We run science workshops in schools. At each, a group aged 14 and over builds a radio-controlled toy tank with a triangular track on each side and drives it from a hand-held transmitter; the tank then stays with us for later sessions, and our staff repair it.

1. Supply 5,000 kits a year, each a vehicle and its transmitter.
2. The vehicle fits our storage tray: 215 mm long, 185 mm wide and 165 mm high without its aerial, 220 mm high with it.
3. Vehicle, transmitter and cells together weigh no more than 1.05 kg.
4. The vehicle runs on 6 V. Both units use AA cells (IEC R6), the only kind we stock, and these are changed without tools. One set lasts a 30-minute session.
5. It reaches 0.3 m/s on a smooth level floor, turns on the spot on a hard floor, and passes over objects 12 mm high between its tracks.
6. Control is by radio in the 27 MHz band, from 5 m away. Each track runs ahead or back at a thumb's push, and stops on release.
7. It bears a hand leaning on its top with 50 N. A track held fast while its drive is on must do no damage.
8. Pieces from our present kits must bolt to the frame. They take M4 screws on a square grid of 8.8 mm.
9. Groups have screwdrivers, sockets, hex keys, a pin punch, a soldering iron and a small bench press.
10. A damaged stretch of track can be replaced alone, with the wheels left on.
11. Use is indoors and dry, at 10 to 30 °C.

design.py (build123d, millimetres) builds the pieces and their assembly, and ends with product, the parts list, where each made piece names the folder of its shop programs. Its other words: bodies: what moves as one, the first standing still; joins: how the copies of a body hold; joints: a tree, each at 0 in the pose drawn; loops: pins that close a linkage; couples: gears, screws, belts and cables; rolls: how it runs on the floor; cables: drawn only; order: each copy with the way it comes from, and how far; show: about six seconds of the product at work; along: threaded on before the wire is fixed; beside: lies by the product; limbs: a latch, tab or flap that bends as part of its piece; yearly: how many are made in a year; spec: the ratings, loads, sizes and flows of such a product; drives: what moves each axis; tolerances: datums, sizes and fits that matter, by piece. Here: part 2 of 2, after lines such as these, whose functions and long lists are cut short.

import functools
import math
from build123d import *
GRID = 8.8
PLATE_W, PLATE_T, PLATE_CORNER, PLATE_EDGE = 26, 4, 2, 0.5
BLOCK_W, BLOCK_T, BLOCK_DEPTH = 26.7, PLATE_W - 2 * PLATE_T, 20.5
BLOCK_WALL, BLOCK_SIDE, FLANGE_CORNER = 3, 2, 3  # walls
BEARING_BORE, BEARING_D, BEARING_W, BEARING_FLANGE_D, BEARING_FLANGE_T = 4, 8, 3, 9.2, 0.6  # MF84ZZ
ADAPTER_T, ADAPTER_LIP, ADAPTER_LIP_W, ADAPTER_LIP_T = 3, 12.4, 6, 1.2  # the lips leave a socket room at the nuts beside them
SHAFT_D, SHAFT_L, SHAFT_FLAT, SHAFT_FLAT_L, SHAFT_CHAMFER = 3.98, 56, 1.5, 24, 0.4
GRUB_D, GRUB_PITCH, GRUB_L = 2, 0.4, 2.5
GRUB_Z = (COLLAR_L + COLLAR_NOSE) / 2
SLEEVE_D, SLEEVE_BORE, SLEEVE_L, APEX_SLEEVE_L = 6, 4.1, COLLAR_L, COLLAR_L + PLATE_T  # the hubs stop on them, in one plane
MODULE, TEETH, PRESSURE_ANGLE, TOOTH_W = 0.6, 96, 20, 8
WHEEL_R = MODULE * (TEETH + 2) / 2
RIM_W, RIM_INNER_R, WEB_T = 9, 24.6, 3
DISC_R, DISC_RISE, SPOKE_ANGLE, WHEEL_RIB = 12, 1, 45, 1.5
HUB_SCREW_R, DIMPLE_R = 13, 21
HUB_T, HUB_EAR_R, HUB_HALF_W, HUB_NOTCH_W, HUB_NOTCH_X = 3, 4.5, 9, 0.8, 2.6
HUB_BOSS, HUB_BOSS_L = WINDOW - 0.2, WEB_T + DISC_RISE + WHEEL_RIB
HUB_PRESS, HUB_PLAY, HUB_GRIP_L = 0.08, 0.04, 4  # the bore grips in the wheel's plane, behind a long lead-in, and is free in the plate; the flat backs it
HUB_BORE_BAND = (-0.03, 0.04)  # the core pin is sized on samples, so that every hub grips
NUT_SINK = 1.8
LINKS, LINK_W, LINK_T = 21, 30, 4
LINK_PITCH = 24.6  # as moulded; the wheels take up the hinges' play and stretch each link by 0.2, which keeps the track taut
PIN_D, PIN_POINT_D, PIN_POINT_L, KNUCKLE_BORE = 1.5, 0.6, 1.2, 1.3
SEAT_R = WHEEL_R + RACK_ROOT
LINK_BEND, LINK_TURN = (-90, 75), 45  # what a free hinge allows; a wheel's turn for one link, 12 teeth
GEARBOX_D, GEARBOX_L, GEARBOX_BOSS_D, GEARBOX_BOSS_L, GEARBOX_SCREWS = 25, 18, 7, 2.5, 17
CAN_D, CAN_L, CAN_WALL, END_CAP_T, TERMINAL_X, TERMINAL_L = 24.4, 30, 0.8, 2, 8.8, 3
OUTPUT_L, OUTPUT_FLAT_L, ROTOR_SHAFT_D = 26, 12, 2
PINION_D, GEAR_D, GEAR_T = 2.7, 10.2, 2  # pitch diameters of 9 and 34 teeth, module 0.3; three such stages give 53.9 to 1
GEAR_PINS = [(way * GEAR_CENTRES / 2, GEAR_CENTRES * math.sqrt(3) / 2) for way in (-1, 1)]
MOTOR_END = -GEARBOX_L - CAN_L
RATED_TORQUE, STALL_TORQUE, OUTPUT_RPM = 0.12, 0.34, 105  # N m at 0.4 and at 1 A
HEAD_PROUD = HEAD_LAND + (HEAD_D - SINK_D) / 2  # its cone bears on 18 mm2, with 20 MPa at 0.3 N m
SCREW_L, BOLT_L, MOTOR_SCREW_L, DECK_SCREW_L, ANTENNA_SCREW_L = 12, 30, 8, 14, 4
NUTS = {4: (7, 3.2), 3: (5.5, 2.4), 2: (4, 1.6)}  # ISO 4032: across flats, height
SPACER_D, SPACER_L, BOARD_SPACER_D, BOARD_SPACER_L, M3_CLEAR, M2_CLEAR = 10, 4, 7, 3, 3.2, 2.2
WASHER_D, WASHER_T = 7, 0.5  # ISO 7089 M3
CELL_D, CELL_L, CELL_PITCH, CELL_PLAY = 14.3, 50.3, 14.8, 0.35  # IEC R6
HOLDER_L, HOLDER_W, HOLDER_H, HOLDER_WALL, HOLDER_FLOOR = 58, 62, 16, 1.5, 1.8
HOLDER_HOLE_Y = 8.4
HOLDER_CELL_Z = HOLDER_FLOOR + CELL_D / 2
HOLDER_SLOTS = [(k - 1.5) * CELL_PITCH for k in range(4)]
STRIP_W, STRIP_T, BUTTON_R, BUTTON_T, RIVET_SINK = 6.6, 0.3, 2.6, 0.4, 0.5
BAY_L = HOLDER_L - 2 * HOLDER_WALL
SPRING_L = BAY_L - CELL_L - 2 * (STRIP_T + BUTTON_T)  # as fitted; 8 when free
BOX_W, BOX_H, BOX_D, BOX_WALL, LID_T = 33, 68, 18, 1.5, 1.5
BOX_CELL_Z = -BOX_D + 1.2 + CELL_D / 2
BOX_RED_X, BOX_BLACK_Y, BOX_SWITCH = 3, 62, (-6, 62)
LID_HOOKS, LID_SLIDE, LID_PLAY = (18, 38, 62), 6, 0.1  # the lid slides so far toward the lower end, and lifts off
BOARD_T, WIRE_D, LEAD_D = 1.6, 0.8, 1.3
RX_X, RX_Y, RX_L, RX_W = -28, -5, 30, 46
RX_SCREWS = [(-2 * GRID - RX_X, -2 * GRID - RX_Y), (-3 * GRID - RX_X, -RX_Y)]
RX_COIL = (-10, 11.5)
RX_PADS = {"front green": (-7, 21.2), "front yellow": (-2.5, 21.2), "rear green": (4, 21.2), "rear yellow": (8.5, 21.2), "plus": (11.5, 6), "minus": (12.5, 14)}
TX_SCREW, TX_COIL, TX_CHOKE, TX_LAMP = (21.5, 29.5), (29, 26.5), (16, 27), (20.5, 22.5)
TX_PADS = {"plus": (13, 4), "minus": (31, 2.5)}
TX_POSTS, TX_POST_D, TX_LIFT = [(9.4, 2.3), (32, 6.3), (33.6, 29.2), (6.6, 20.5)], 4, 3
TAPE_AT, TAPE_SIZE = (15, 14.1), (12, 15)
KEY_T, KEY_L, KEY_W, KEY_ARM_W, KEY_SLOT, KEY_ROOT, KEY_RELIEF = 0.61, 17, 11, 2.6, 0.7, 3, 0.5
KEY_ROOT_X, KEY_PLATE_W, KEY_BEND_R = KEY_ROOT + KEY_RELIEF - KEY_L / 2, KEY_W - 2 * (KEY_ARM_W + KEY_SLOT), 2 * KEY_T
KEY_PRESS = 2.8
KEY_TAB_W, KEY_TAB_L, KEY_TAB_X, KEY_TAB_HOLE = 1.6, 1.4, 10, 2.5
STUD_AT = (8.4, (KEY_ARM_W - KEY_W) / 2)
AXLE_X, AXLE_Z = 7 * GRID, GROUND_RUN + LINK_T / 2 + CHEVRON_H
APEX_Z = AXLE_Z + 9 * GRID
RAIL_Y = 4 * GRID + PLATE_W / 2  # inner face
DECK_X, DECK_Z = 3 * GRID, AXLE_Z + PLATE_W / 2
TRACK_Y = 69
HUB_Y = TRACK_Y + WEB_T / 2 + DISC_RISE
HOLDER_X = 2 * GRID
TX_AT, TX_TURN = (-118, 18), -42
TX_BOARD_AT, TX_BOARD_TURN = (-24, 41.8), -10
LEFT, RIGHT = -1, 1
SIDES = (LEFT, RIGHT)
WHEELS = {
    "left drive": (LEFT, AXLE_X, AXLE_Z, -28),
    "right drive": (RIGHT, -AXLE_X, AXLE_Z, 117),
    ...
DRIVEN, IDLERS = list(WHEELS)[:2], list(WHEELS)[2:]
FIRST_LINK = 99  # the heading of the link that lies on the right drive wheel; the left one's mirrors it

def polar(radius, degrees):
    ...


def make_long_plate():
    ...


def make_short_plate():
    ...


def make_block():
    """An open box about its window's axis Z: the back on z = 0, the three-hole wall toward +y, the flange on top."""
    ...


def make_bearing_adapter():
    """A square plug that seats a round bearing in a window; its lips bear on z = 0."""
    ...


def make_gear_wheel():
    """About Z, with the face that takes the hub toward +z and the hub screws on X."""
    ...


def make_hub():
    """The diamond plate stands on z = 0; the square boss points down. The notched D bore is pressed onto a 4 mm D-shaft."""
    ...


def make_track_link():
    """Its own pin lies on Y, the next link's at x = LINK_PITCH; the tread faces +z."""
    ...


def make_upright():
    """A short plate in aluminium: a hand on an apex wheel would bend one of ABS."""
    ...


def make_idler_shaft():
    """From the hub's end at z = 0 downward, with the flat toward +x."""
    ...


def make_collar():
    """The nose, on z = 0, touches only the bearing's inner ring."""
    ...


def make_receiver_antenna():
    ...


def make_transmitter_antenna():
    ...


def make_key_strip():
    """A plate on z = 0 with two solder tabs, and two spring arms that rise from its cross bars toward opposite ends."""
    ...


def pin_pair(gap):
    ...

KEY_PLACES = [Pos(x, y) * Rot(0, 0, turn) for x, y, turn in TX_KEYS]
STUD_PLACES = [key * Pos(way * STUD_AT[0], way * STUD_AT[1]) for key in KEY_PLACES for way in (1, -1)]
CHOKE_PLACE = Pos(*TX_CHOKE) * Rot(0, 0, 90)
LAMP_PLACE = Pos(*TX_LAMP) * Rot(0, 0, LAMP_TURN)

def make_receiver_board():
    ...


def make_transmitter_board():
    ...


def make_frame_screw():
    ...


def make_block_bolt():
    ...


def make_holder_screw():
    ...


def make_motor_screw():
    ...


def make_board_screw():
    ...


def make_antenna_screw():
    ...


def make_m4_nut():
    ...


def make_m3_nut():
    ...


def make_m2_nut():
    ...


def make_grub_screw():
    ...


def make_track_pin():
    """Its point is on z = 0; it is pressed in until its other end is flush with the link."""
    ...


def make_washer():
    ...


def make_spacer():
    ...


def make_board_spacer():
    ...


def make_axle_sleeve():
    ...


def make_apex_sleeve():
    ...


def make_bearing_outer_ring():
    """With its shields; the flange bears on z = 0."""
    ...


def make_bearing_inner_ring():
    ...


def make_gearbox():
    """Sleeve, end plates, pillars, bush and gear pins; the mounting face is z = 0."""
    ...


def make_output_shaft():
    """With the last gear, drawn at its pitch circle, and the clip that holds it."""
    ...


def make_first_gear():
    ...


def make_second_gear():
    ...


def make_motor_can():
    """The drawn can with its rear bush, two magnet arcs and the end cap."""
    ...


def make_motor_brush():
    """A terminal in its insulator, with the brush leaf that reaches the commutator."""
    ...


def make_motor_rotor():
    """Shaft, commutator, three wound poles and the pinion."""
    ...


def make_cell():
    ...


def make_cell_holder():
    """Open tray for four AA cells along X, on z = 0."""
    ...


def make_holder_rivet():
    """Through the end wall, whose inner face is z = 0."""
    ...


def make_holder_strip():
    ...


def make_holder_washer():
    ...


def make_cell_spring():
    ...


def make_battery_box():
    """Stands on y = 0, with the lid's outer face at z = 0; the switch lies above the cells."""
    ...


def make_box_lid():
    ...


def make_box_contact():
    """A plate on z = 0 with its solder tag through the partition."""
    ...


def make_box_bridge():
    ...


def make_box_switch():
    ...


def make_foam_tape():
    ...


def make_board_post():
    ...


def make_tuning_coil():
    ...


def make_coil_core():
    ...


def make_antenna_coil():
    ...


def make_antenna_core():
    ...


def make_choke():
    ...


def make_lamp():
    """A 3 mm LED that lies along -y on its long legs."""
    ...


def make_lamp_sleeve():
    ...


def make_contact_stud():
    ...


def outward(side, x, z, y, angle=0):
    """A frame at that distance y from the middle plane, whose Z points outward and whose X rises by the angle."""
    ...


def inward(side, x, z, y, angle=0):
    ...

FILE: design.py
def on_axle(wheel, y):
    side, x, z, _ = WHEELS[wheel]
    return outward(side, x, z, y, wheel_angle(wheel))


def seat(wheel, y, way=outward):
    side, x, z, _ = WHEELS[wheel]
    return way(side, x, z, y)


def plate_y(wheel):
    """The inner face of the plate that carries the wheel."""
    return RAIL_Y - PLATE_T * wheel.endswith("apex")


def chain(side, heading, pitch):
    """Each link's pin and heading (x, z, degrees), clockwise from the one on the drive wheel and round to it again. On a wheel, links lie with their middles on the teeth; between wheels they run straight."""
    pin_r, turn = math.hypot(SEAT_R, pitch / 2), 2 * math.degrees(math.atan(pitch / 2 / SEAT_R))
    axles = [Vector(AXLE_X, AXLE_Z), Vector(-AXLE_X, AXLE_Z), Vector(0, APEX_Z)]
    k, count, links = int(side == RIGHT), 1, []
    pin = axles[k] + Vector(polar(pin_r, heading + 90 + turn / 2))
    while len(links) <= LINKS:
        for _ in range(count):
            links.append((pin.X, pin.Y, heading))
            pin += Vector(polar(pitch, heading))
        k += count > 1
        spoke, ahead = pin - axles[k % 3], axles[(k + 1) % 3] - pin
        count = round(math.sqrt(ahead.length**2 - SEAT_R**2) / pitch)
        heading = math.degrees(math.atan2(ahead.Y, ahead.X) + math.acos(((count * pitch) ** 2 + ahead.length**2 - pin_r**2) / (2 * count * pitch * ahead.length)))
        on_teeth = math.degrees(math.atan2(spoke.Y, spoke.X)) - 90 - turn / 2
        if (on_teeth - heading) % 360 < 180:
            heading, count = on_teeth, 1
    return links[:LINKS + 1]


@functools.cache
def track(side, turned=0):
    """The taut chain once its drive wheel has turned by so many degrees: the links are stretched until it closes."""
    heading, pitch = side * FIRST_LINK - turned, LINK_PITCH
    for _ in range(6):
        *links, (x, z, _) = chain(side, heading, pitch)
        pitch += Vector(links[0][0] - x, links[0][1] - z).dot(Vector(polar(1, heading))) / LINKS
    return links


def seated_link(wheel):
    """The number in its chain, from 0, of a link that lies on this wheel."""
    side, x, z, _ = WHEELS[wheel]
    pins = [math.hypot(x - pin_x, z - pin_z) for pin_x, pin_z, _ in track(side)]
    return next(i for i in range(LINKS) if max(pins[i], pins[(i + 1) % LINKS]) - min(pins) < 0.01)


def wheel_angle(wheel):
    """Turned so that a gap between two teeth faces the middle rib of each link that lies on it."""
    side, _, _, angle = WHEELS[wheel]
    tooth = 360 / TEETH
    in_mesh = track(side)[seated_link(wheel)][2] + 90 + tooth / 2
    return in_mesh + tooth * round((angle - in_mesh) / tooth)


def bends(side, turned=0):
    """How far each link is bent inward from the one behind it."""
    headings = [heading for _, _, heading in track(side, turned)]
    return [(a - b + 180) % 360 - 180 for a, b in zip(headings[-1:] + headings, headings)]


FLIP = Rot(180, 0, 0)
LINK_PLACES = [Pos(x, side * TRACK_Y, z) * Rot(0, -heading, 0) for side in SIDES for x, z, heading in track(side)]
DECK_BLOCKS = [Pos(x, side * 4 * GRID, AXLE_Z + BLOCK_T / 2) * Rot(0, 0, 90 - 90 * side) * Rot(0, 180, 0) for x in (-DECK_X, DECK_X) for side in SIDES]
IDLER_BLOCKS = [Pos(WHEELS[w][1], WHEELS[w][0] * plate_y(w), WHEELS[w][2]) * Rot(90, 0, 0) * Rot(0, 90 - 90 * WHEELS[w][0], 0) for w in IDLERS]
WALL_HOLES = [block * Pos(x, PLATE_W / 2, BLOCK_T / 2) * Rot(-90, 0, 0) for block in DECK_BLOCKS + IDLER_BLOCKS[2:] for x in (-GRID, GRID)]
UPRIGHT_HOLES = [outward(side, x, AXLE_Z, RAIL_Y + PLATE_T) for side in SIDES for x in (-GRID, GRID)]
HUB_HOLES = [on_axle(w, HUB_Y + HUB_T) * Pos(x, 0) for w in WHEELS for x in (-HUB_SCREW_R, HUB_SCREW_R)]
DECK_BOLTS = [block * Pos(x, 0, -PLATE_T) * FLIP for block in DECK_BLOCKS for x in (-GRID, GRID)]
IDLER_BOLTS = [seat(w, plate_y(w) + PLATE_T) * Pos(x, 0) for w in IDLERS for x in (-GRID, GRID)]
BEARING_SEATS = [(w, y, way) for w in IDLERS for y, way in ((plate_y(w) + PLATE_T, outward), (plate_y(w) - BLOCK_T, inward))]
# the outer collar's grub screw bears on the shaft's flat; the inner one's points down
COLLARS = [(on_axle(w, y) if way is outward else inward(*WHEELS[w][:3], y, -90)) * Pos(0, 0, ADAPTER_LIP_T + BEARING_FLANGE_T) for w, y, way in BEARING_SEATS]
# a bearing in the rail's window centres each gearmotor's shaft and carries its wheel
BEARING_SEATS += [(w, RAIL_Y + PLATE_T, outward) for w in DRIVEN]
# from each hub inward: two sleeves on a driven shaft, a sleeve and a collar on an idler's
SLEEVES = {w: [on_axle(w, HUB_Y - HUB_BOSS_L - k * SLEEVE_L) * FLIP for k in range(1 + (w in DRIVEN))] for w in WHEELS}
MOTORS = [seat(w, RAIL_Y) for w in DRIVEN]
HOLDER = Pos(HOLDER_X, 0, DECK_Z + SPACER_L)
RECEIVER = Pos(RX_X, RX_Y, DECK_Z + BOARD_SPACER_L)
SPACERS = [Pos(HOLDER_X, way * HOLDER_HOLE_Y, DECK_Z) for way in (-1, 1)]
# The receiver's screws go through it first, and find their place in the deck's larger holes
BOARD_SPACERS = [Pos(RX_X + x, RX_Y + y, DECK_Z) for x, y in RX_SCREWS]
MOTOR_HOLES = [place * Pos(x, 0, PLATE_T) for place in MOTORS for x, _ in pin_pair(GEARBOX_SCREWS)]
UNDER_DECK = Pos(0, 0, -PLATE_T) * FLIP
BOX = Pos(*TX_AT, 0) * Rot(0, 0, TX_TURN) * Rot(90, 0, 0)
TRANSMITTER = BOX * Pos(*TX_BOARD_AT, TX_LIFT) * Rot(0, 0, TX_BOARD_TURN)
TX_TOP = TRANSMITTER * Pos(0, 0, BOARD_T)


def holder_end(end, y):
    """On the inner face of the holder's front (-1) or rear (1) wall, with Z toward the cells and X along the wall."""
    return HOLDER * Pos(end * BAY_L / 2, y, HOLDER_CELL_Z) * Rot(0, -90 * end, 0) * Rot(0, 0, 90)


def box_end(end, x):
    """On the lower (-1) or upper (1) end of the box's cell bay, with Z toward the cells."""
    return BOX * Pos(x, BOX_WALL + (end + 1) * BAY_L / 2, BOX_CELL_Z) * Rot(90 * end, 0, 0)


SPRINGS = [holder_end((-1) ** (k + 1), y) * Pos(0, 0, STRIP_T + BUTTON_T) for k, y in enumerate(HOLDER_SLOTS)]
SPRINGS += [box_end(end, end * CELL_PITCH / 2) * Pos(0, 0, STRIP_T + BUTTON_T) for end in (-1, 1)]
RX_COIL_PLACE, TX_COIL_PLACE = RECEIVER * Pos(*RX_COIL, BOARD_T), TX_TOP * Pos(*TX_COIL)

if __name__ == "__main__":
    long_plate, short_plate, upright, block, adapter = make_long_plate(), make_short_plate(), make_upright(), make_block(), make_bearing_adapter()
    wheel, hub, link, pin = make_gear_wheel(), make_hub(), make_track_link(), make_track_pin()
    shaft, collar, grub, outer_ring, inner_ring = make_idler_shaft(), make_collar(), make_grub_screw(), make_bearing_outer_ring(), make_bearing_inner_ring()
    screw, bolt, m4_nut, m3_nut, spacer = make_frame_screw(), make_block_bolt(), make_m4_nut(), make_m3_nut(), make_spacer()
    motor_screw, holder_screw, board_screw, m3_washer = make_motor_screw(), make_holder_screw(), make_board_screw(), make_washer()
    sleeve, apex_sleeve, board_spacer = make_axle_sleeve(), make_apex_sleeve(), make_board_spacer()
    gearbox, output, can, brush, rotor = make_gearbox(), make_output_shaft(), make_motor_can(), make_motor_brush(), make_motor_rotor()
    first_gear, second_gear = make_first_gear(), make_second_gear()
    cell, spring, rivet, strip, washer, contact = make_cell(), make_cell_spring(), make_holder_rivet(), make_holder_strip(), make_holder_washer(), make_box_contact()
    key, stud, post = make_key_strip(), make_contact_stud(), make_board_post()
    assembly = Compound(children=[
        *[outward(side, 0, AXLE_Z, RAIL_Y + PLATE_T / 2) * long_plate for side in SIDES],  # Long plate
        *[Pos(x, 0, AXLE_Z + up * (PLATE_W - PLATE_T) / 2) * Rot(0, 0, 90) * Rot(90 + 90 * up, 0, 0) * short_plate for x in (-DECK_X, DECK_X) for up in (-1, 1)],  # Short plate
        *[inward(side, 0, APEX_Z - 4 * GRID, RAIL_Y - PLATE_T / 2, 90) * upright for side in SIDES],  # Upright
        Pos(0, 0, APEX_Z + (PLATE_W + PLATE_T) / 2) * Rot(0, 0, 90) * short_plate,  # Short plate
        *[place * block for place in DECK_BLOCKS + IDLER_BLOCKS],  # Block
        *[place * Pos(0, 0, PLATE_T + HEAD_PROUD) * screw for place in WALL_HOLES],  # Frame screw
        *[place * Pos(0, 0, HEAD_PROUD) * screw for place in UPRIGHT_HOLES + HUB_HOLES],  # Frame screw
        *[place * bolt for place in DECK_BOLTS + IDLER_BOLTS],  # Block bolt
        *[place * Pos(0, 0, -BLOCK_WALL) * FLIP * m4_nut for place in WALL_HOLES],  # M4 nut
        *[place * Pos(0, 0, -2 * PLATE_T) * FLIP * m4_nut for place in UPRIGHT_HOLES],  # M4 nut
        *[place * Pos(0, 0, NUT_SINK - HUB_T - DISC_RISE - WEB_T) * FLIP * m4_nut for place in HUB_HOLES],  # M4 nut
        *[place * Pos(0, 0, -PLATE_W) * FLIP * m4_nut for place in DECK_BOLTS],  # M4 nut
        *[place * Pos(0, 0, -PLATE_T - BLOCK_T) * FLIP * m4_nut for place in IDLER_BOLTS],  # M4 nut
        *[seat(*s) * adapter for s in BEARING_SEATS],  # Bearing adapter
        *[seat(*s) * Pos(0, 0, ADAPTER_LIP_T) * outer_ring for s in BEARING_SEATS],  # Bearing outer ring
        *[seat(*s) * Pos(0, 0, ADAPTER_LIP_T) * inner_ring for s in BEARING_SEATS],  # Bearing inner ring
        *[on_axle(w, HUB_Y + HUB_T) * shaft for w in IDLERS],  # Idler shaft
        *[place * collar for place in COLLARS],  # Collar
        *[place * Pos((SHAFT_D / 2 if k % 2 else SHAFT_FLAT) + GRUB_L, 0, GRUB_Z) * Rot(0, 90, 0) * grub for k, place in enumerate(COLLARS)],  # Grub screw
        *[on_axle(w, TRACK_Y) * wheel for w in WHEELS],  # Gear wheel
        *[on_axle(w, HUB_Y) * hub for w in WHEELS],  # Hub
        *[place * sleeve for w in DRIVEN + IDLERS[:2] for place in SLEEVES[w]],  # Axle sleeve
        *[place * apex_sleeve for w in IDLERS[2:] for place in SLEEVES[w]],  # Apex sleeve
        *[place * link for place in LINK_PLACES],  # Track link
        *[place * Rot(-90 * SIDES[k // LINKS], 0, 0) * Pos(0, 0, -LINK_W / 2) * pin for k, place in enumerate(LINK_PLACES)],  # Track pin
        *[place * gearbox for place in MOTORS],  # Gearbox
        *[on_axle(w, RAIL_Y) * output for w in DRIVEN],  # Output shaft
        *[place * Pos(*GEAR_PINS[0]) * first_gear for place in MOTORS],  # First gear
        *[place * Pos(*GEAR_PINS[1]) * second_gear for place in MOTORS],  # Second gear
        *[place * can for place in MOTORS],  # Motor can
        *[place * rotor for place in MOTORS],  # Motor rotor
        *[place * Rot(0, 0, turn) * brush for place in MOTORS for turn in (0, 180)],  # Motor brush
        *[place * Pos(0, 0, WASHER_T) * motor_screw for place in MOTOR_HOLES],  # Motor screw
        HOLDER * make_cell_holder(),  # Cell holder-1
        *[holder_end(end, y) * rivet for end in (-1, 1) for y in HOLDER_SLOTS],  # Holder rivet
        *[holder_end(end, y) * strip for end, y in ((1, -CELL_PITCH), (1, CELL_PITCH), (-1, 0))],  # Holder strip
        *[holder_end(-1, y) * washer for y in HOLDER_SLOTS[::3]],  # Holder washer
        *[place * spring for place in SPRINGS[:4]],  # Holder spring
        *[place * Pos(0, 0, SPRING_L) * cell for place in SPRINGS],  # Cell
        *[place * spacer for place in SPACERS],  # Spacer
        *[place * board_spacer for place in BOARD_SPACERS],  # Board spacer
        *[place * m3_washer for place in MOTOR_HOLES + [hole * UNDER_DECK for hole in SPACERS + BOARD_SPACERS]],  # Washer
        *[place * UNDER_DECK * Pos(0, 0, WASHER_T) * m3_nut for place in SPACERS + BOARD_SPACERS],  # M3 nut
        *[place * Pos(0, 0, SPACER_L + HOLDER_FLOOR) * holder_screw for place in SPACERS],  # Holder screw
        *[RECEIVER * Pos(*hole, BOARD_T + eye) * board_screw for hole, eye in zip(RX_SCREWS, (WIRE_D, 0))],  # Board screw
        RECEIVER * make_receiver_board(),  # Receiver board-1
        RECEIVER * Pos(*RX_SCREWS[0], BOARD_T) * Rot(0, 0, 178) * make_receiver_antenna(),  # Receiver antenna-1
        RX_COIL_PLACE * make_tuning_coil(),  # Tuning coil-1
        RX_COIL_PLACE * make_coil_core(),  # Coil core-1
        BOX * make_battery_box(),  # Battery box-1
        BOX * make_box_lid(),  # Box lid-1
        box_end(-1, 0) * make_box_bridge(),  # Box bridge-1
        *[box_end(1, x) * contact for x, _ in pin_pair(CELL_PITCH)],  # Box contact
        *[place * spring for place in SPRINGS[4:]],  # Box spring
        BOX * Pos(*BOX_SWITCH, BOX_CELL_Z - CELL_D / 2) * make_box_switch(),  # Box switch-1
        TRANSMITTER * Pos(*TAPE_AT) * make_foam_tape(),  # Foam tape-1
        *[TRANSMITTER * Pos(*spot) * post for spot in TX_POSTS],  # Board post
        TRANSMITTER * make_transmitter_board(),  # Transmitter board-1
        *[TX_TOP * place * key for place in KEY_PLACES],  # Key strip
        *[TX_TOP * place * stud for place in STUD_PLACES],  # Contact stud
        TX_COIL_PLACE * make_antenna_coil(),  # Antenna coil-1
        TX_COIL_PLACE * make_antenna_core(),  # Antenna core-1
        TX_TOP * CHOKE_PLACE * make_choke(),  # Choke-1
        TX_TOP * LAMP_PLACE * make_lamp(),  # Lamp-1
        TX_TOP * LAMP_PLACE * make_lamp_sleeve(),  # Lamp sleeve-1
        TRANSMITTER * Pos(*TX_SCREW, -WIRE_D) * Rot(0, 0, 3) * make_transmitter_antenna(),  # Transmitter antenna-1
        TX_TOP * Pos(*TX_SCREW) * make_antenna_screw(),  # Antenna screw-1
        TRANSMITTER * Pos(*TX_SCREW, -WIRE_D) * FLIP * make_m2_nut(),  # M2 nut-1
    ])


# ---------------------------------------------------------------- the product

BLUE, BLACK, BROWN = "#2573d8 plastic", "#1d1d1f plastic", "#b0622c plastic"
GEARMOTOR = f"DC motor 370, 6 V 2 W, with 25 mm spur gearbox {(GEAR_D / PINION_D) ** 3:.1f}:1, {OUTPUT_RPM} rpm, 1.3 A stalled, D-shaft 4 x {OUTPUT_L}"
HOLDER_UNIT = "battery holder 6 V for 4 AA cells with spring contacts"
BOX_UNIT = "battery box 3 V for 2 AA cells with spring contacts and slide switch"
BEARING = "flanged ball bearing MF84ZZ 4x8x3"
COIL_UNIT, ANTENNA_COIL_UNIT = "tuning coil 1 uH with ferrite core", "tuning coil 10 uH (8 to 12) with ferrite core"
PATCH = "with locking patch"
LAMP_UNIT = "red LED 3 mm 2 V 20 mA with sleeved legs"


def made(name, material, finish, **more):
    return {name: {"folder": name.lower().replace(" ", "_"), "material": material, "finish": finish, **more}}


def part(name, unit, material, finish, grams, **more):
    return {name: {"bought": unit, "material": material, "finish": finish, "grams": grams, **more}}


def thread(d, pitch, start, end, male=True, x=0):
    return {"male": male, "d": d, "pitch": pitch, "from": [x, 0, start], "to": [x, 0, end]}


PIECES = {
    **made("Long plate", "ABS", BLUE),
    **made("Short plate", "ABS", BLUE),
    **made("Upright", "aluminium 6082-T6", "aluminium"),
    **made("Block", "ABS", BLUE),
    **made("Bearing adapter", "ABS", BLUE),
    **made("Gear wheel", "acetal (POM)", BLUE),
    **made("Hub", "acetal (POM)", BLUE),
    **made("Track link", "TPU", "#222224 plastic"),
    **made("Idler shaft", "stainless steel 304, cold-drawn", "stainless steel"),
    **made("Collar", "brass C360", "brass"),
    **made("Key strip", "phosphor bronze", "nickel"),
    **made("Receiver antenna", "stainless spring steel 301", "stainless steel"),
    **made("Transmitter antenna", "stainless spring steel 301", "stainless steel"),
    **made("Receiver board", "FR4", BROWN),
    **made("Transmitter board", "FR4", BROWN),
    **part("Frame screw", f"countersunk cross-head screw M4x{SCREW_L}, small head, {PATCH}", "steel", "nickel", 1.3, threads=[thread(4, 0.7, -2, -SCREW_L)]),
    **part("Block bolt", f"flat pan cross-head screw M4x{BOLT_L} {PATCH}", "steel", "nickel", 2.9, threads=[thread(4, 0.7, 0, -BOLT_L)]),
    **part("Holder screw", f"countersunk cross-head screw M3x{DECK_SCREW_L} {PATCH}", "steel", "nickel", 0.8, threads=[thread(3, 0.5, -2, -DECK_SCREW_L)]),
    "Motor screw": {"bought": f"ISO7045 M3x{MOTOR_SCREW_L} {PATCH}"},
    "Board screw": {"bought": f"ISO7045 M3x{DECK_SCREW_L} {PATCH}"},
    "Antenna screw": {"bought": f"ISO7045 M2x{ANTENNA_SCREW_L} {PATCH}"},
    "Grub screw": {"bought": f"ISO4026 M{GRUB_D}x{GRUB_L} {PATCH}"},
    "Washer": {"bought": "ISO7089 M3"},
    **{f"M{d} nut": {"bought": f"ISO4032 M{d}"} for d in NUTS},
    **part("Track pin", f"hinge pin {PIN_D} x {LINK_W}, pointed at one end and knurled at the other", "stainless steel", "stainless steel", 0.4),
    "Cell": {"bought": "CELL AA", "grams": 23},
    **part("Spacer", f"nylon spacer {M3_CLEAR} x {SPACER_D} x {SPACER_L}", "PA6", BLACK, 0.3),
    **part("Board spacer", f"nylon spacer {M3_CLEAR} x {BOARD_SPACER_D} x {BOARD_SPACER_L}", "PA6", BLACK, 0.1),
    **part("Axle sleeve", f"nylon spacer {SLEEVE_BORE} x {SLEEVE_D} x {SLEEVE_L}", "PA6", BLACK, 0.1),
    **part("Apex sleeve", f"nylon spacer {SLEEVE_BORE} x {SLEEVE_D} x {APEX_SLEEVE_L}", "PA6", BLACK, 0.17),
    **part("Bearing outer ring", BEARING, "steel", "steel", 0.45),
    **part("Bearing inner ring", BEARING, "steel", "steel", 0.2),
    **part("Gearbox", GEARMOTOR, "steel", "zinc steel", 28, threads=[thread(3, 0.5, 0, -6, False, x) for x, _ in pin_pair(GEARBOX_SCREWS)]),
    **part("Output shaft", GEARMOTOR, "steel", "steel", 4.5),
    **part("First gear", GEARMOTOR, "brass", "brass", 1.3),
    **part("Second gear", GEARMOTOR, "steel", "steel", 1.4),
    **part("Motor can", GEARMOTOR, "steel", "zinc steel", 32),
    **part("Motor rotor", GEARMOTOR, "steel", "copper", 20),
    **part("Motor brush", GEARMOTOR, "brass", "brass", 0.2),
    **part("Cell holder", HOLDER_UNIT, "PP", BLACK, 12),
    **part("Holder rivet", HOLDER_UNIT, "steel", "nickel", 0.15),
    **part("Holder strip", HOLDER_UNIT, "steel", "nickel", 0.2),
    **part("Holder washer", HOLDER_UNIT, "steel", "nickel", 0.04),
    **part("Holder spring", HOLDER_UNIT, "spring steel", "nickel", 0.15),
    **part("Battery box", BOX_UNIT, "ABS", "#2b2b2e plastic", 8),
    **part("Box lid", "sliding lid of the battery box for 2 AA cells", "ABS", "#2b2b2e plastic", 3.5),
    **part("Box bridge", BOX_UNIT, "steel", "nickel", 0.5),
    **part("Box contact", BOX_UNIT, "steel", "nickel", 0.25),
    **part("Box spring", BOX_UNIT, "spring steel", "nickel", 0.15),
    **part("Box switch", BOX_UNIT, "PA6", BLACK, 0.3),
    **part("Foam tape", f"double-sided foam mounting pad {TAPE_SIZE[0]} x {TAPE_SIZE[1]} x {TX_LIFT}", "foam", BLACK, 0.15),
    **part("Board post", f"self-adhesive nylon board rest {TX_POST_D} x {TX_LIFT}", "PA6", BLACK, 0.04),
    **part("Tuning coil", COIL_UNIT, "PP", "#d9c8a4 plastic", 0.3),
    **part("Coil core", COIL_UNIT, "ferrite", "#5a2a22 plastic", 0.1),
    **part("Antenna coil", ANTENNA_COIL_UNIT, "PP", "#d9c8a4 plastic", 0.3),
    **part("Antenna core", ANTENNA_COIL_UNIT, "ferrite", "#5a2a22 plastic", 0.1),
    **part("Choke", "axial choke 2.2 uH", "ferrite", "#55b79a paint", 0.25),
    **part("Lamp", LAMP_UNIT, "epoxy", "#d8201c plastic", 0.15),
    **part("Lamp sleeve", LAMP_UNIT, "PVC", BLACK, 0.1),
    **part("Contact stud", "contact rivet 2.6 x 1.2, silver plated", "brass", "nickel", 0.06),
}


def copies(name, *numbers):
    return [f"{name}-{n}" for n in numbers]


def pair(name, k, first=1):
    """The k-th two copies of a piece, counted from the copy of that number."""
    return copies(name, first + 2 * k, first + 2 * k + 1)


def put(names, way=None, travel=30):
    return {"put": names, **({"from": list(way), "travel": travel} if way else {})}


def seat_adapter(n, way):
    return put([f"Bearing adapter-{n}"], way, 10)


def seat_bearing(n, way):
    return put([f"Bearing outer ring-{n}", f"Bearing inner ring-{n}"], way, 10)


def along(place, way=(0, 0, 1)):
    return [round(v, 6) for v in (place * Pos(*way)).position - place.position]


def at(place, *point):
    return [round(v, 3) for v in (place * Pos(*point)).position]


SIDE_NAME = {LEFT: "left", RIGHT: "right"}
Y_AXIS, ABOVE, BELOW = [0, 1, 0], (0, 0, 1), (0, 0, -1)
bodies, joints, joins, couples, order = {"frame": []}, [], [], [], []

# Wheels, their bearings, and gearmotors
SHAFTS = [*copies("Output shaft", 1, 2), *copies("Idler shaft", 1, 2, 3, 4)]
SLEEVE_COPIES = [pair("Axle sleeve", 0), pair("Axle sleeve", 1), ["Axle sleeve-5"], ["Axle sleeve-6"], ["Apex sleeve-1"], ["Apex sleeve-2"]]
CARRIERS = ["Long plate-1", "Block-5", "Long plate-2", "Block-6", "Upright-1", "Block-7", "Upright-2", "Block-8", "Long plate-1", "Long plate-2"]
for k, (name, (side, x, z, _)) in enumerate(WHEELS.items()):
    bodies[name] = [f"Gear wheel-{k + 1}", f"Hub-{k + 1}", *pair("Frame screw", k, 17), *pair("M4 nut", k, 17), SHAFTS[k], *SLEEVE_COPIES[k]]
    joints.append({"name": name, "type": "hinge", "on": "frame", "moves": name, "at": [x, side * TRACK_Y, z], "axis": Y_AXIS})
    joins.append([SHAFTS[k], f"Hub-{k + 1}", "press"])
for k, name in enumerate(IDLERS):
    bodies[name] += [*pair("Collar", k), *pair("Grub screw", k)]
for n, ((name, *_), carrier) in enumerate(zip(BEARING_SEATS, CARRIERS), 1):
    bodies[name].append(f"Bearing inner ring-{n}")
    joins += [[f"Bearing adapter-{n}", carrier, "press"], [f"Bearing outer ring-{n}", f"Bearing adapter-{n}", "press"]]
joins += [[trapped, f"Block-{n}", "press"] for k, n in enumerate((1, 2, 3, 4, 7, 8)) for trapped in pair("M4 nut", k)]
for k, (name, motor) in enumerate(zip(DRIVEN, MOTORS)):
    driver, driver_copy = name, SHAFTS[k]
    for piece, (x, y) in zip(("Second gear", "First gear", "Motor rotor"), (*GEAR_PINS[::-1], (0, 0))):
        stage, copy = f"{name} {piece.lower()}", f"{piece}-{k + 1}"
        bodies[stage] = [copy]
        joints.append({"name": stage, "type": "hinge", "on": "frame", "moves": stage, "at": at(motor, x, y, -GEARBOX_L / 2), "axis": Y_AXIS})
        couples.append({"follows": stage, "drive": driver, "ratio": -GEAR_D / PINION_D, "between": [copy, driver_copy], "unit": True})
        driver, driver_copy = stage, copy

# Tracks: each is a closed chain of links, hung from the one that its drive wheel carries
loops = []
for s, side in enumerate(SIDES):
    name, (_, wheel_x, wheel_z, _) = SIDE_NAME[side], WHEELS[DRIVEN[s]]
    for i, ((x, z, _), bend) in enumerate(zip(track(side), bends(side))):
        n, body, pin_at = s * LINKS + i + 1, f"{name} link {i + 1}", [x, side * TRACK_Y, z]
        bodies[body] = [f"Track link-{n}", f"Track pin-{n}"]
        joins.append([f"Track pin-{n}", f"Track link-{n}", "press"])
        hinge = {"type": "hinge", "moves": body, "axis": Y_AXIS, "limp": True}
        if i:
            joints.append({"name": f"{name} pin {i + 1}", "on": f"{name} link {i}", "at": pin_at, "range": [end - bend for end in LINK_BEND], **hinge})
        else:
            # this link has no pivot on the frame: its wheel's teeth carry it round that axis, and on without end
            joints.append({"name": f"{name} track", "on": "frame", "at": [wheel_x, side * TRACK_Y, wheel_z], "range": [-LINK_TURN, LINK_TURN], **hinge})
            loops.append({"between": [f"{name} link {LINKS}", body], "at": pin_at, "axis": Y_AXIS})
for k, name in enumerate(IDLERS):
    couples.append({"follows": name, "drive": DRIVEN[k % 2], "ratio": 1, "between": [f"Gear wheel-{k + 3}", f"Gear wheel-{k % 2 + 1}"], "belt": f"Track link-{k % 2 * LINKS + 1}"})

KEYS = ("left back", "left ahead", "right back", "right ahead")
limbs = []
for k, name in enumerate(KEYS):
    way, place = (-1) ** k, TX_TOP * KEY_PLACES[k // 2]
    corners = [[way * KEY_ROOT_X, way * (-KEY_W / 2 - 0.1), -0.1], [way * (KEY_TAB_X + 1), way * (KEY_ARM_W + 0.1 - KEY_W / 2), 4]]
    limbs.append({"name": name, "of": f"Key strip-{k // 2 + 1}", "box": [[min(v) for v in zip(*corners)], [max(v) for v in zip(*corners)]],
                  "at": at(place, way * KEY_ROOT_X, way * STUD_AT[1], KEY_T / 2), "axis": along(place, (0, way, 0)), "range": [0, KEY_PRESS]})

# Electrics
joins += [["Receiver board-1", "Tuning coil-1", "solder"], ["Box lid-1", "Battery box-1", "snap"]]
joins += [["Foam tape-1", "Box lid-1", "glue"]] + [[copy, "Transmitter board-1", "glue"] for copy in ["Foam tape-1", *copies("Board post", 1, 2, 3, 4)]]
TX_PARTS = [*copies("Key strip", 1, 2), *copies("Contact stud", 1, 2, 3, 4), "Antenna coil-1", "Choke-1", "Lamp-1"]
joins += [["Transmitter board-1", copy, "solder"] for copy in TX_PARTS]
joins += [[spring, rivet, "crimp"] for spring, rivet in zip(copies("Holder spring", 1, 2, 3, 4), copies("Holder rivet", 1, 6, 3, 8))]
joins += [[cell, "Cell holder-1", "snap"] for cell in copies("Cell", 1, 2, 3, 4)]

# Order of assembly: upper deck plates with receiver and holder, decks, side frames, cells, bridge, wheels, tracks, transmitter
HOLDER_PARTS = ["Cell holder-1", *copies("Holder rivet", *range(1, 9)), *copies("Holder strip", 1, 2, 3), *pair("Holder washer", 0), *copies("Holder spring", 1, 2, 3, 4)]
order += [
    {"group": "receiver", "steps": [put(["Receiver board-1"]), put(["Tuning coil-1", "Coil core-1"], ABOVE, 10)]},
    {"group": "front top", "steps": [
        put(["Short plate-2"]), put(pair("Board spacer", 0), ABOVE, 10), put(["@receiver"], ABOVE, 10), put(["Receiver antenna-1"], ABOVE, 10),
        put(pair("Board screw", 0), ABOVE, 20), put(pair("Washer", 3), BELOW, 10), put(pair("M3 nut", 1), BELOW, 10)]},
    {"group": "rear top", "steps": [
        put(["Short plate-4"]), put(pair("Spacer", 0), ABOVE, 10), put(HOLDER_PARTS, ABOVE, 20), put(pair("Holder screw", 0), ABOVE, 20),
        put(pair("Washer", 2), BELOW, 10), put(pair("M3 nut", 0), BELOW, 10)]},
]
for d, end in enumerate(("front", "rear")):
    steps = [put([f"Short plate-{2 * d + 1}"])]
    for k, side in enumerate(SIDES, 2 * d):
        steps += [put([f"Block-{k + 1}"], ABOVE), put(pair("M4 nut", k), ABOVE, 15)]
    steps += [put([f"@{end} top"], ABOVE), put(pair("Block bolt", 2 * d) + pair("Block bolt", 2 * d + 1), ABOVE, 35)]
    steps += [put(pair("M4 nut", 2 * d, 29) + pair("M4 nut", 2 * d + 1, 29), BELOW, 10)]
    order.append({"group": f"{end} deck", "steps": steps})
for s, side in enumerate(SIDES):
    out, back = (0, side, 0), (0, -side, 0)
    order.append({"group": f"{SIDE_NAME[side]} apex block", "steps": [put([f"Block-{s + 7}"]), put(pair("M4 nut", s, 9), out, 15)]})
    motor = [f"{piece}-{s + 1}" for piece in ("Gearbox", "Output shaft", "First gear", "Second gear", "Motor can", "Motor rotor")] + pair("Motor brush", s)
    steps = [put([f"Long plate-{s + 1}"]), put([f"Upright-{s + 1}"], back), put(pair("Frame screw", s, 13), out), put(pair("M4 nut", s, 13), back)]
    steps += [seat_adapter(s + 9, out), seat_bearing(s + 9, out), put(motor, back), put(pair("Washer", s), out, 10), put(pair("Motor screw", s), out)]
    for k in (s, s + 2):
        steps.append(put([f"@{SIDE_NAME[side]} apex block" if k > 1 else f"Block-{k + 5}"], back))
        # the adapters go in before the nuts beside them; the bearings, which pass a nut however it stands, come after the socket has left
        steps += [seat_adapter(2 * k + 1, out), seat_adapter(2 * k + 2, back), put(pair("Block bolt", k, 9), out, 35), put(pair("M4 nut", k, 37), back, 10)]
        steps += [seat_bearing(2 * k + 1, out), seat_bearing(2 * k + 2, back)]
    order.append({"group": f"{SIDE_NAME[side]} frame", "steps": steps})
order += [put(["@right frame"])]
for d, deck in enumerate(("@front deck", "@rear deck")):
    order += [put([deck], (0, -1, 0), 60), put(pair("Frame screw", 2 * d + 1), Y_AXIS)]
order += [put(["@left frame"], (0, -1, 0), 70), put(pair("Frame screw", 0) + pair("Frame screw", 2), (0, -1, 0))]
order += [put(copies("Cell", 1, 2, 3, 4), ABOVE, 20), put(["Short plate-5"], ABOVE), put(copies("Frame screw", 9, 10, 11, 12), ABOVE)]

for k, (name, (side, *_)) in enumerate(WHEELS.items()):
    out, back = (0, side, 0), (0, -side, 0)
    steps = [put([f"Gear wheel-{k + 1}"]), put([f"Hub-{k + 1}"], out, 15), put(pair("M4 nut", k, 17), back, 10), put(pair("Frame screw", k, 17), out)]
    if name in DRIVEN:  # the hub is pressed on until it meets the sleeves
        order += [put([copy], out) for copy in SLEEVE_COPIES[k][::-1]] + [{"group": name, "steps": steps}, put([f"@{name}"], out)]
        continue
    # the shaft is pressed flush into the hub and goes through the bearings until sleeve and collar stop it; the inner collar takes up the play
    outer, inner = 2 * k - 3, 2 * k - 2
    steps += [put([SHAFTS[k]], back, 20), put(SLEEVE_COPIES[k], back, 50), put([f"Collar-{outer}"], back, 50), put([f"Grub screw-{outer}"], along(COLLARS[outer - 1], (1, 0, 0)), 5)]
    order += [{"group": name, "steps": steps}, put([f"@{name}"], out, 40), put([f"Collar-{inner}"], back, 12), put([f"Grub screw-{inner}"], BELOW, 5)]
# A track grows from its drive wheel: each link is pinned to the last before the next one comes, and the ends are pulled together for the closing pin
for s in range(len(SIDES)):
    first = s * LINKS + 1
    order.append(put([f"Track link-{first}"], along(LINK_PLACES[first - 1]), 15))
    for n in range(first + 1, first + LINKS):
        order += [put([f"Track link-{n}"], along(LINK_PLACES[n - 1]), 15), put([f"Track pin-{n}"], (0, SIDES[s], 0), 35)]
    order.append(put([f"Track pin-{first}"], (0, SIDES[s], 0), 35))
FACING, BEHIND = along(BOX), along(BOX, BELOW)
order += [
    {"group": "transmitter board", "steps": [
        put(["Transmitter board-1"]), put(copies("Contact stud", 1, 2, 3, 4), FACING, 10), put(pair("Key strip", 0), FACING, 10), put(["Choke-1"], FACING, 10),
        put(["Antenna coil-1", "Antenna core-1"], FACING, 10), put(["Lamp-1", "Lamp sleeve-1"], FACING, 10),
        put(["Antenna screw-1"], FACING, 10), put(["Transmitter antenna-1"], BEHIND, 10), put(["M2 nut-1"], BEHIND, 10),
        put(["Foam tape-1", *copies("Board post", 1, 2, 3, 4)], BEHIND, 10)]},
    {"group": "transmitter", "steps": [
        put(["Battery box-1", "Box bridge-1", *pair("Box contact", 0), *pair("Box spring", 0), "Box switch-1"]), put(copies("Cell", 5, 6), FACING, 20),
        {"put": ["Box lid-1"], "path": [along(BOX, (0, -LID_SLIDE, z)) for z in (0, 10)]}, put(["@transmitter board"], FACING, 10)]},
    put(["@transmitter"], FACING, 40),
]

# Rails and leads
#   6 V from four AA cells, 2 A with both motors stalled: red and black lead (0.25 mm2) to the receiver, plus through a 2.6 A resettable fuse against shorts
#   and two MOSFETs back to back, which block cells that are put in backwards; the slide switch turns them off, which stops both drives.
#   3.3 V, 5 mA from the receiver's regulator: 27 MHz detector and RX-2B decoder.
#   Each motor, 0.4 A at its rated torque and 1 A stalled on these cells: a green and a yellow lead from its own bridge of four 4 A MOSFETs, which short it
#   when no key is pressed, through its own resettable fuse, which holds 0.4 A and trips by 0.8 A.
#   3 V, 25 mA from two AA cells through the box's switch: red and black lead to the transmitter, plus through a 0.2 A resettable fuse to its TX-2B encoder, oscillator and lamp.
#   There are no brakes, encoders or sensors. Each board gets its leads on the bench; only the four motor tags, which stand in the open, are soldered on the vehicle.


def lead(colour, *way, d=LEAD_D, place=Pos()):
    """A wire on the frame through (point, direction) pairs."""
    return {"d": d, "finish": f"{colour} plastic", "through": [["frame", at(place, *point), along(place, heading)] for point, heading in way]}


def rx_pad(name):
    return at(RECEIVER, *RX_PADS[name], BOARD_T)


def terminal(k, x):
    return at(MOTORS[k], x * TERMINAL_X, 0, MOTOR_END - TERMINAL_L)


def tx_pad(name):
    return at(BOX.inverse() * TX_TOP, *TX_PADS[name], 0)


def holder_rivet(k):
    return at(holder_end(-1, HOLDER_SLOTS[k]), 0, 0, RIVET_SINK - HOLDER_WALL - 0.6)


RED, GREEN, YELLOW, DARK = "#d8323c", "#159a78", "#ecc619", "#18181a"
FORWARD, BACK, TO_LEFT, TO_RIGHT = (-1, 0, 0), (1, 0, 0), (0, -1, 0), (0, 1, 0)
UNDER_HOLDER, TAG_Y, SWITCH_PIN_Z = DECK_Z + SPACER_L / 2, BOX_WALL + BAY_L + 1.5, BOX_CELL_Z - CELL_D / 2 + 5.6
cables = [
    lead(GREEN, (rx_pad("front green"), ABOVE), ((-41, 17, 60), FORWARD), ((-64, 11, 54), (-1, -0.6, -0.6)), ((-73, -4, 46), (-0.1, -0.6, -0.8)), (terminal(1, -1), (0.2, 0.5, -0.8))),
    lead(YELLOW, (rx_pad("front yellow"), ABOVE), ((-38, 19, 62), FORWARD), ((-51, 11, 57), (-0.3, -0.8, -0.6)), ((-54, -4, 45), (0, -0.5, -0.9)), (terminal(1, 1), (0.1, 0.5, -0.8))),
    # the rear leads are slid in under the holder, which keeps them clear of the idler's shaft
    lead(GREEN, (rx_pad("rear green"), ABOVE), ((-23, 21, 58), (0.3, 1, 0)), ((-17, 27, 54), (0.7, 0.2, -0.7)), ((-6, 27, UNDER_HOLDER), BACK), ((24, 23, UNDER_HOLDER), (1, -0.3, 0)),
         ((42, 16, UNDER_HOLDER), (1, -0.3, 0)), ((56, 12, 44), (1, -0.1, -0.6)), ((67, 10, 37), (0.8, -0.5, -0.4)), (terminal(0, 1), TO_LEFT)),
    lead(YELLOW, (rx_pad("rear yellow"), ABOVE), ((-18.5, 20, 57), (0.3, 1, 0)), ((-14.5, 24.5, 53), (0.6, 0.2, -0.8)), ((-5, 24, UNDER_HOLDER), BACK), ((23, 20, UNDER_HOLDER), (1, -0.3, 0)),
         ((41, 13.5, UNDER_HOLDER), (1, -0.2, 0)), ((49, 11, 42), (0.5, -0.2, -1)), (terminal(0, -1), TO_LEFT)),
    lead(RED, (holder_rivet(3), FORWARD), ((-16, 17, 62.5), TO_LEFT), ((-16, 7, 62.5), TO_LEFT), (rx_pad("plus"), BELOW)),
    lead(DARK, (holder_rivet(0), FORWARD), ((-20, -15, 60.5), TO_RIGHT), ((-20, 4, 59.5), (0.3, 1, 0)), (rx_pad("minus"), BELOW)),
    lead(RED, ((-CELL_PITCH / 2, TAG_Y, BOX_CELL_Z), (-0.25, 0.9, -0.35)), ((BOX_SWITCH[0] - 2.5, BOX_SWITCH[1], SWITCH_PIN_Z), (-0.25, 0.9, -0.35)), d=0.8, place=BOX),
    lead(RED, ((BOX_SWITCH[0] + 2.5, BOX_SWITCH[1], SWITCH_PIN_Z), (1, -0.1, 0.3)), ((BOX_RED_X, BOX_H - BOX_WALL, BOX_CELL_Z), TO_RIGHT), ((BOX_RED_X, BOX_H, BOX_CELL_Z), TO_RIGHT),
         ((-5, 75, -6), FORWARD), ((-19, 63, -2), (-0.3, -1, 0)), ((-22, 41, 0), TO_LEFT), ((-17, 35, 6), (1, 0, 0.8)), ((-12, 39, 9.5), (0.4, 1, 0)), (tx_pad("plus"), BELOW), place=BOX),
    lead(DARK, ((CELL_PITCH / 2, TAG_Y, BOX_CELL_Z), TO_RIGHT), ((BOX_W / 2 - BOX_WALL, BOX_BLACK_Y, BOX_CELL_Z), BACK), ((BOX_W / 2, BOX_BLACK_Y, BOX_CELL_Z), BACK),
         ((24, 56, -5), (0, -1, 0.5)), ((21, 47, 3), (-0.5, -0.7, 0.5)), ((12, 40, 9), (-1, -0.3, 0)), (tx_pad("minus"), BELOW), place=BOX),
]


def track_pose(links):
    pose, turned = {}, links * LINK_TURN
    for side, name in SIDE_NAME.items():
        pose[f"{name} track"] = turned
        pose |= {f"{name} pin {i + 1}": round(now - was, 3) for i, (was, now) in enumerate(zip(bends(side), bends(side, turned))) if i}
    return pose


def drive(links):
    steps, rolled = [], 0
    for way, key in ((1, "back"), (-1, "ahead")):
        steps.append({"move": {name: KEY_PRESS * name.endswith(key) for name in KEYS}, "seconds": 0.25})
        for quarter in range(4 * links):
            if quarter % 4 == 2:
                steps.append({"move": track_pose(-way / 2), "seconds": 0, "steady": True})
            rolled += way * WHEEL_R * math.radians(LINK_TURN / 4)
            steps.append({"move": {**track_pose(way * (1, 2, -1, 0)[quarter % 4] / 4), "roll": round(rolled, 2)}, "seconds": 1 / 15, "steady": True})
    return steps + [{"move": dict.fromkeys(KEYS, 0), "seconds": 0.25}]


product = {
    "name": "Triangular tracked tank kit",
    "yearly": 5000,
    "pieces": PIECES,
    "bodies": bodies,
    "joins": joins,
    "tolerances": {"Hub": {"features": [{"at": [(HUB_PRESS - SHAFT_D) / 2, 0, -HUB_GRIP_L / 2], "size": list(HUB_BORE_BAND)}]}},
    "joints": joints,
    "couples": couples,
    # 0.0086 N m for each ampere, times 53.9, times 0.73 for three stages; a skid turn asks 0.1 N m, and 105 rpm moves the tank at 0.35 m/s
    "drives": [{"joint": name, "by": [f"Motor can-{k + 1}", f"Motor rotor-{k + 1}"], "rated": RATED_TORQUE, "peak": STALL_TORQUE, "speed": 6 * OUTPUT_RPM} for k, name in enumerate(DRIVEN)],
    "loops": loops,
    "limbs": limbs,
    "rolls": {"along": [1, 0, 0], "wheels": [[name, f"Gear wheel-{k + 1}"] for k, name in enumerate(DRIVEN)]},
    "cables": cables,
    "beside": ["Battery box-1"],
    "order": order,
    "show": drive(10),
    "spec": {
        "grams": 945,
        "volts": 6,
        "loads": [  # a stalled motor, and a hand on the bridge
            *[{"joint": name, "newton_metres": STALL_TORQUE} for name in DRIVEN],
            {"on": "Short plate-5", "newtons": 50, "way": list(BELOW), "at": [0, 0, APEX_Z + PLATE_W / 2 + PLATE_T]},
        ],
    },
}
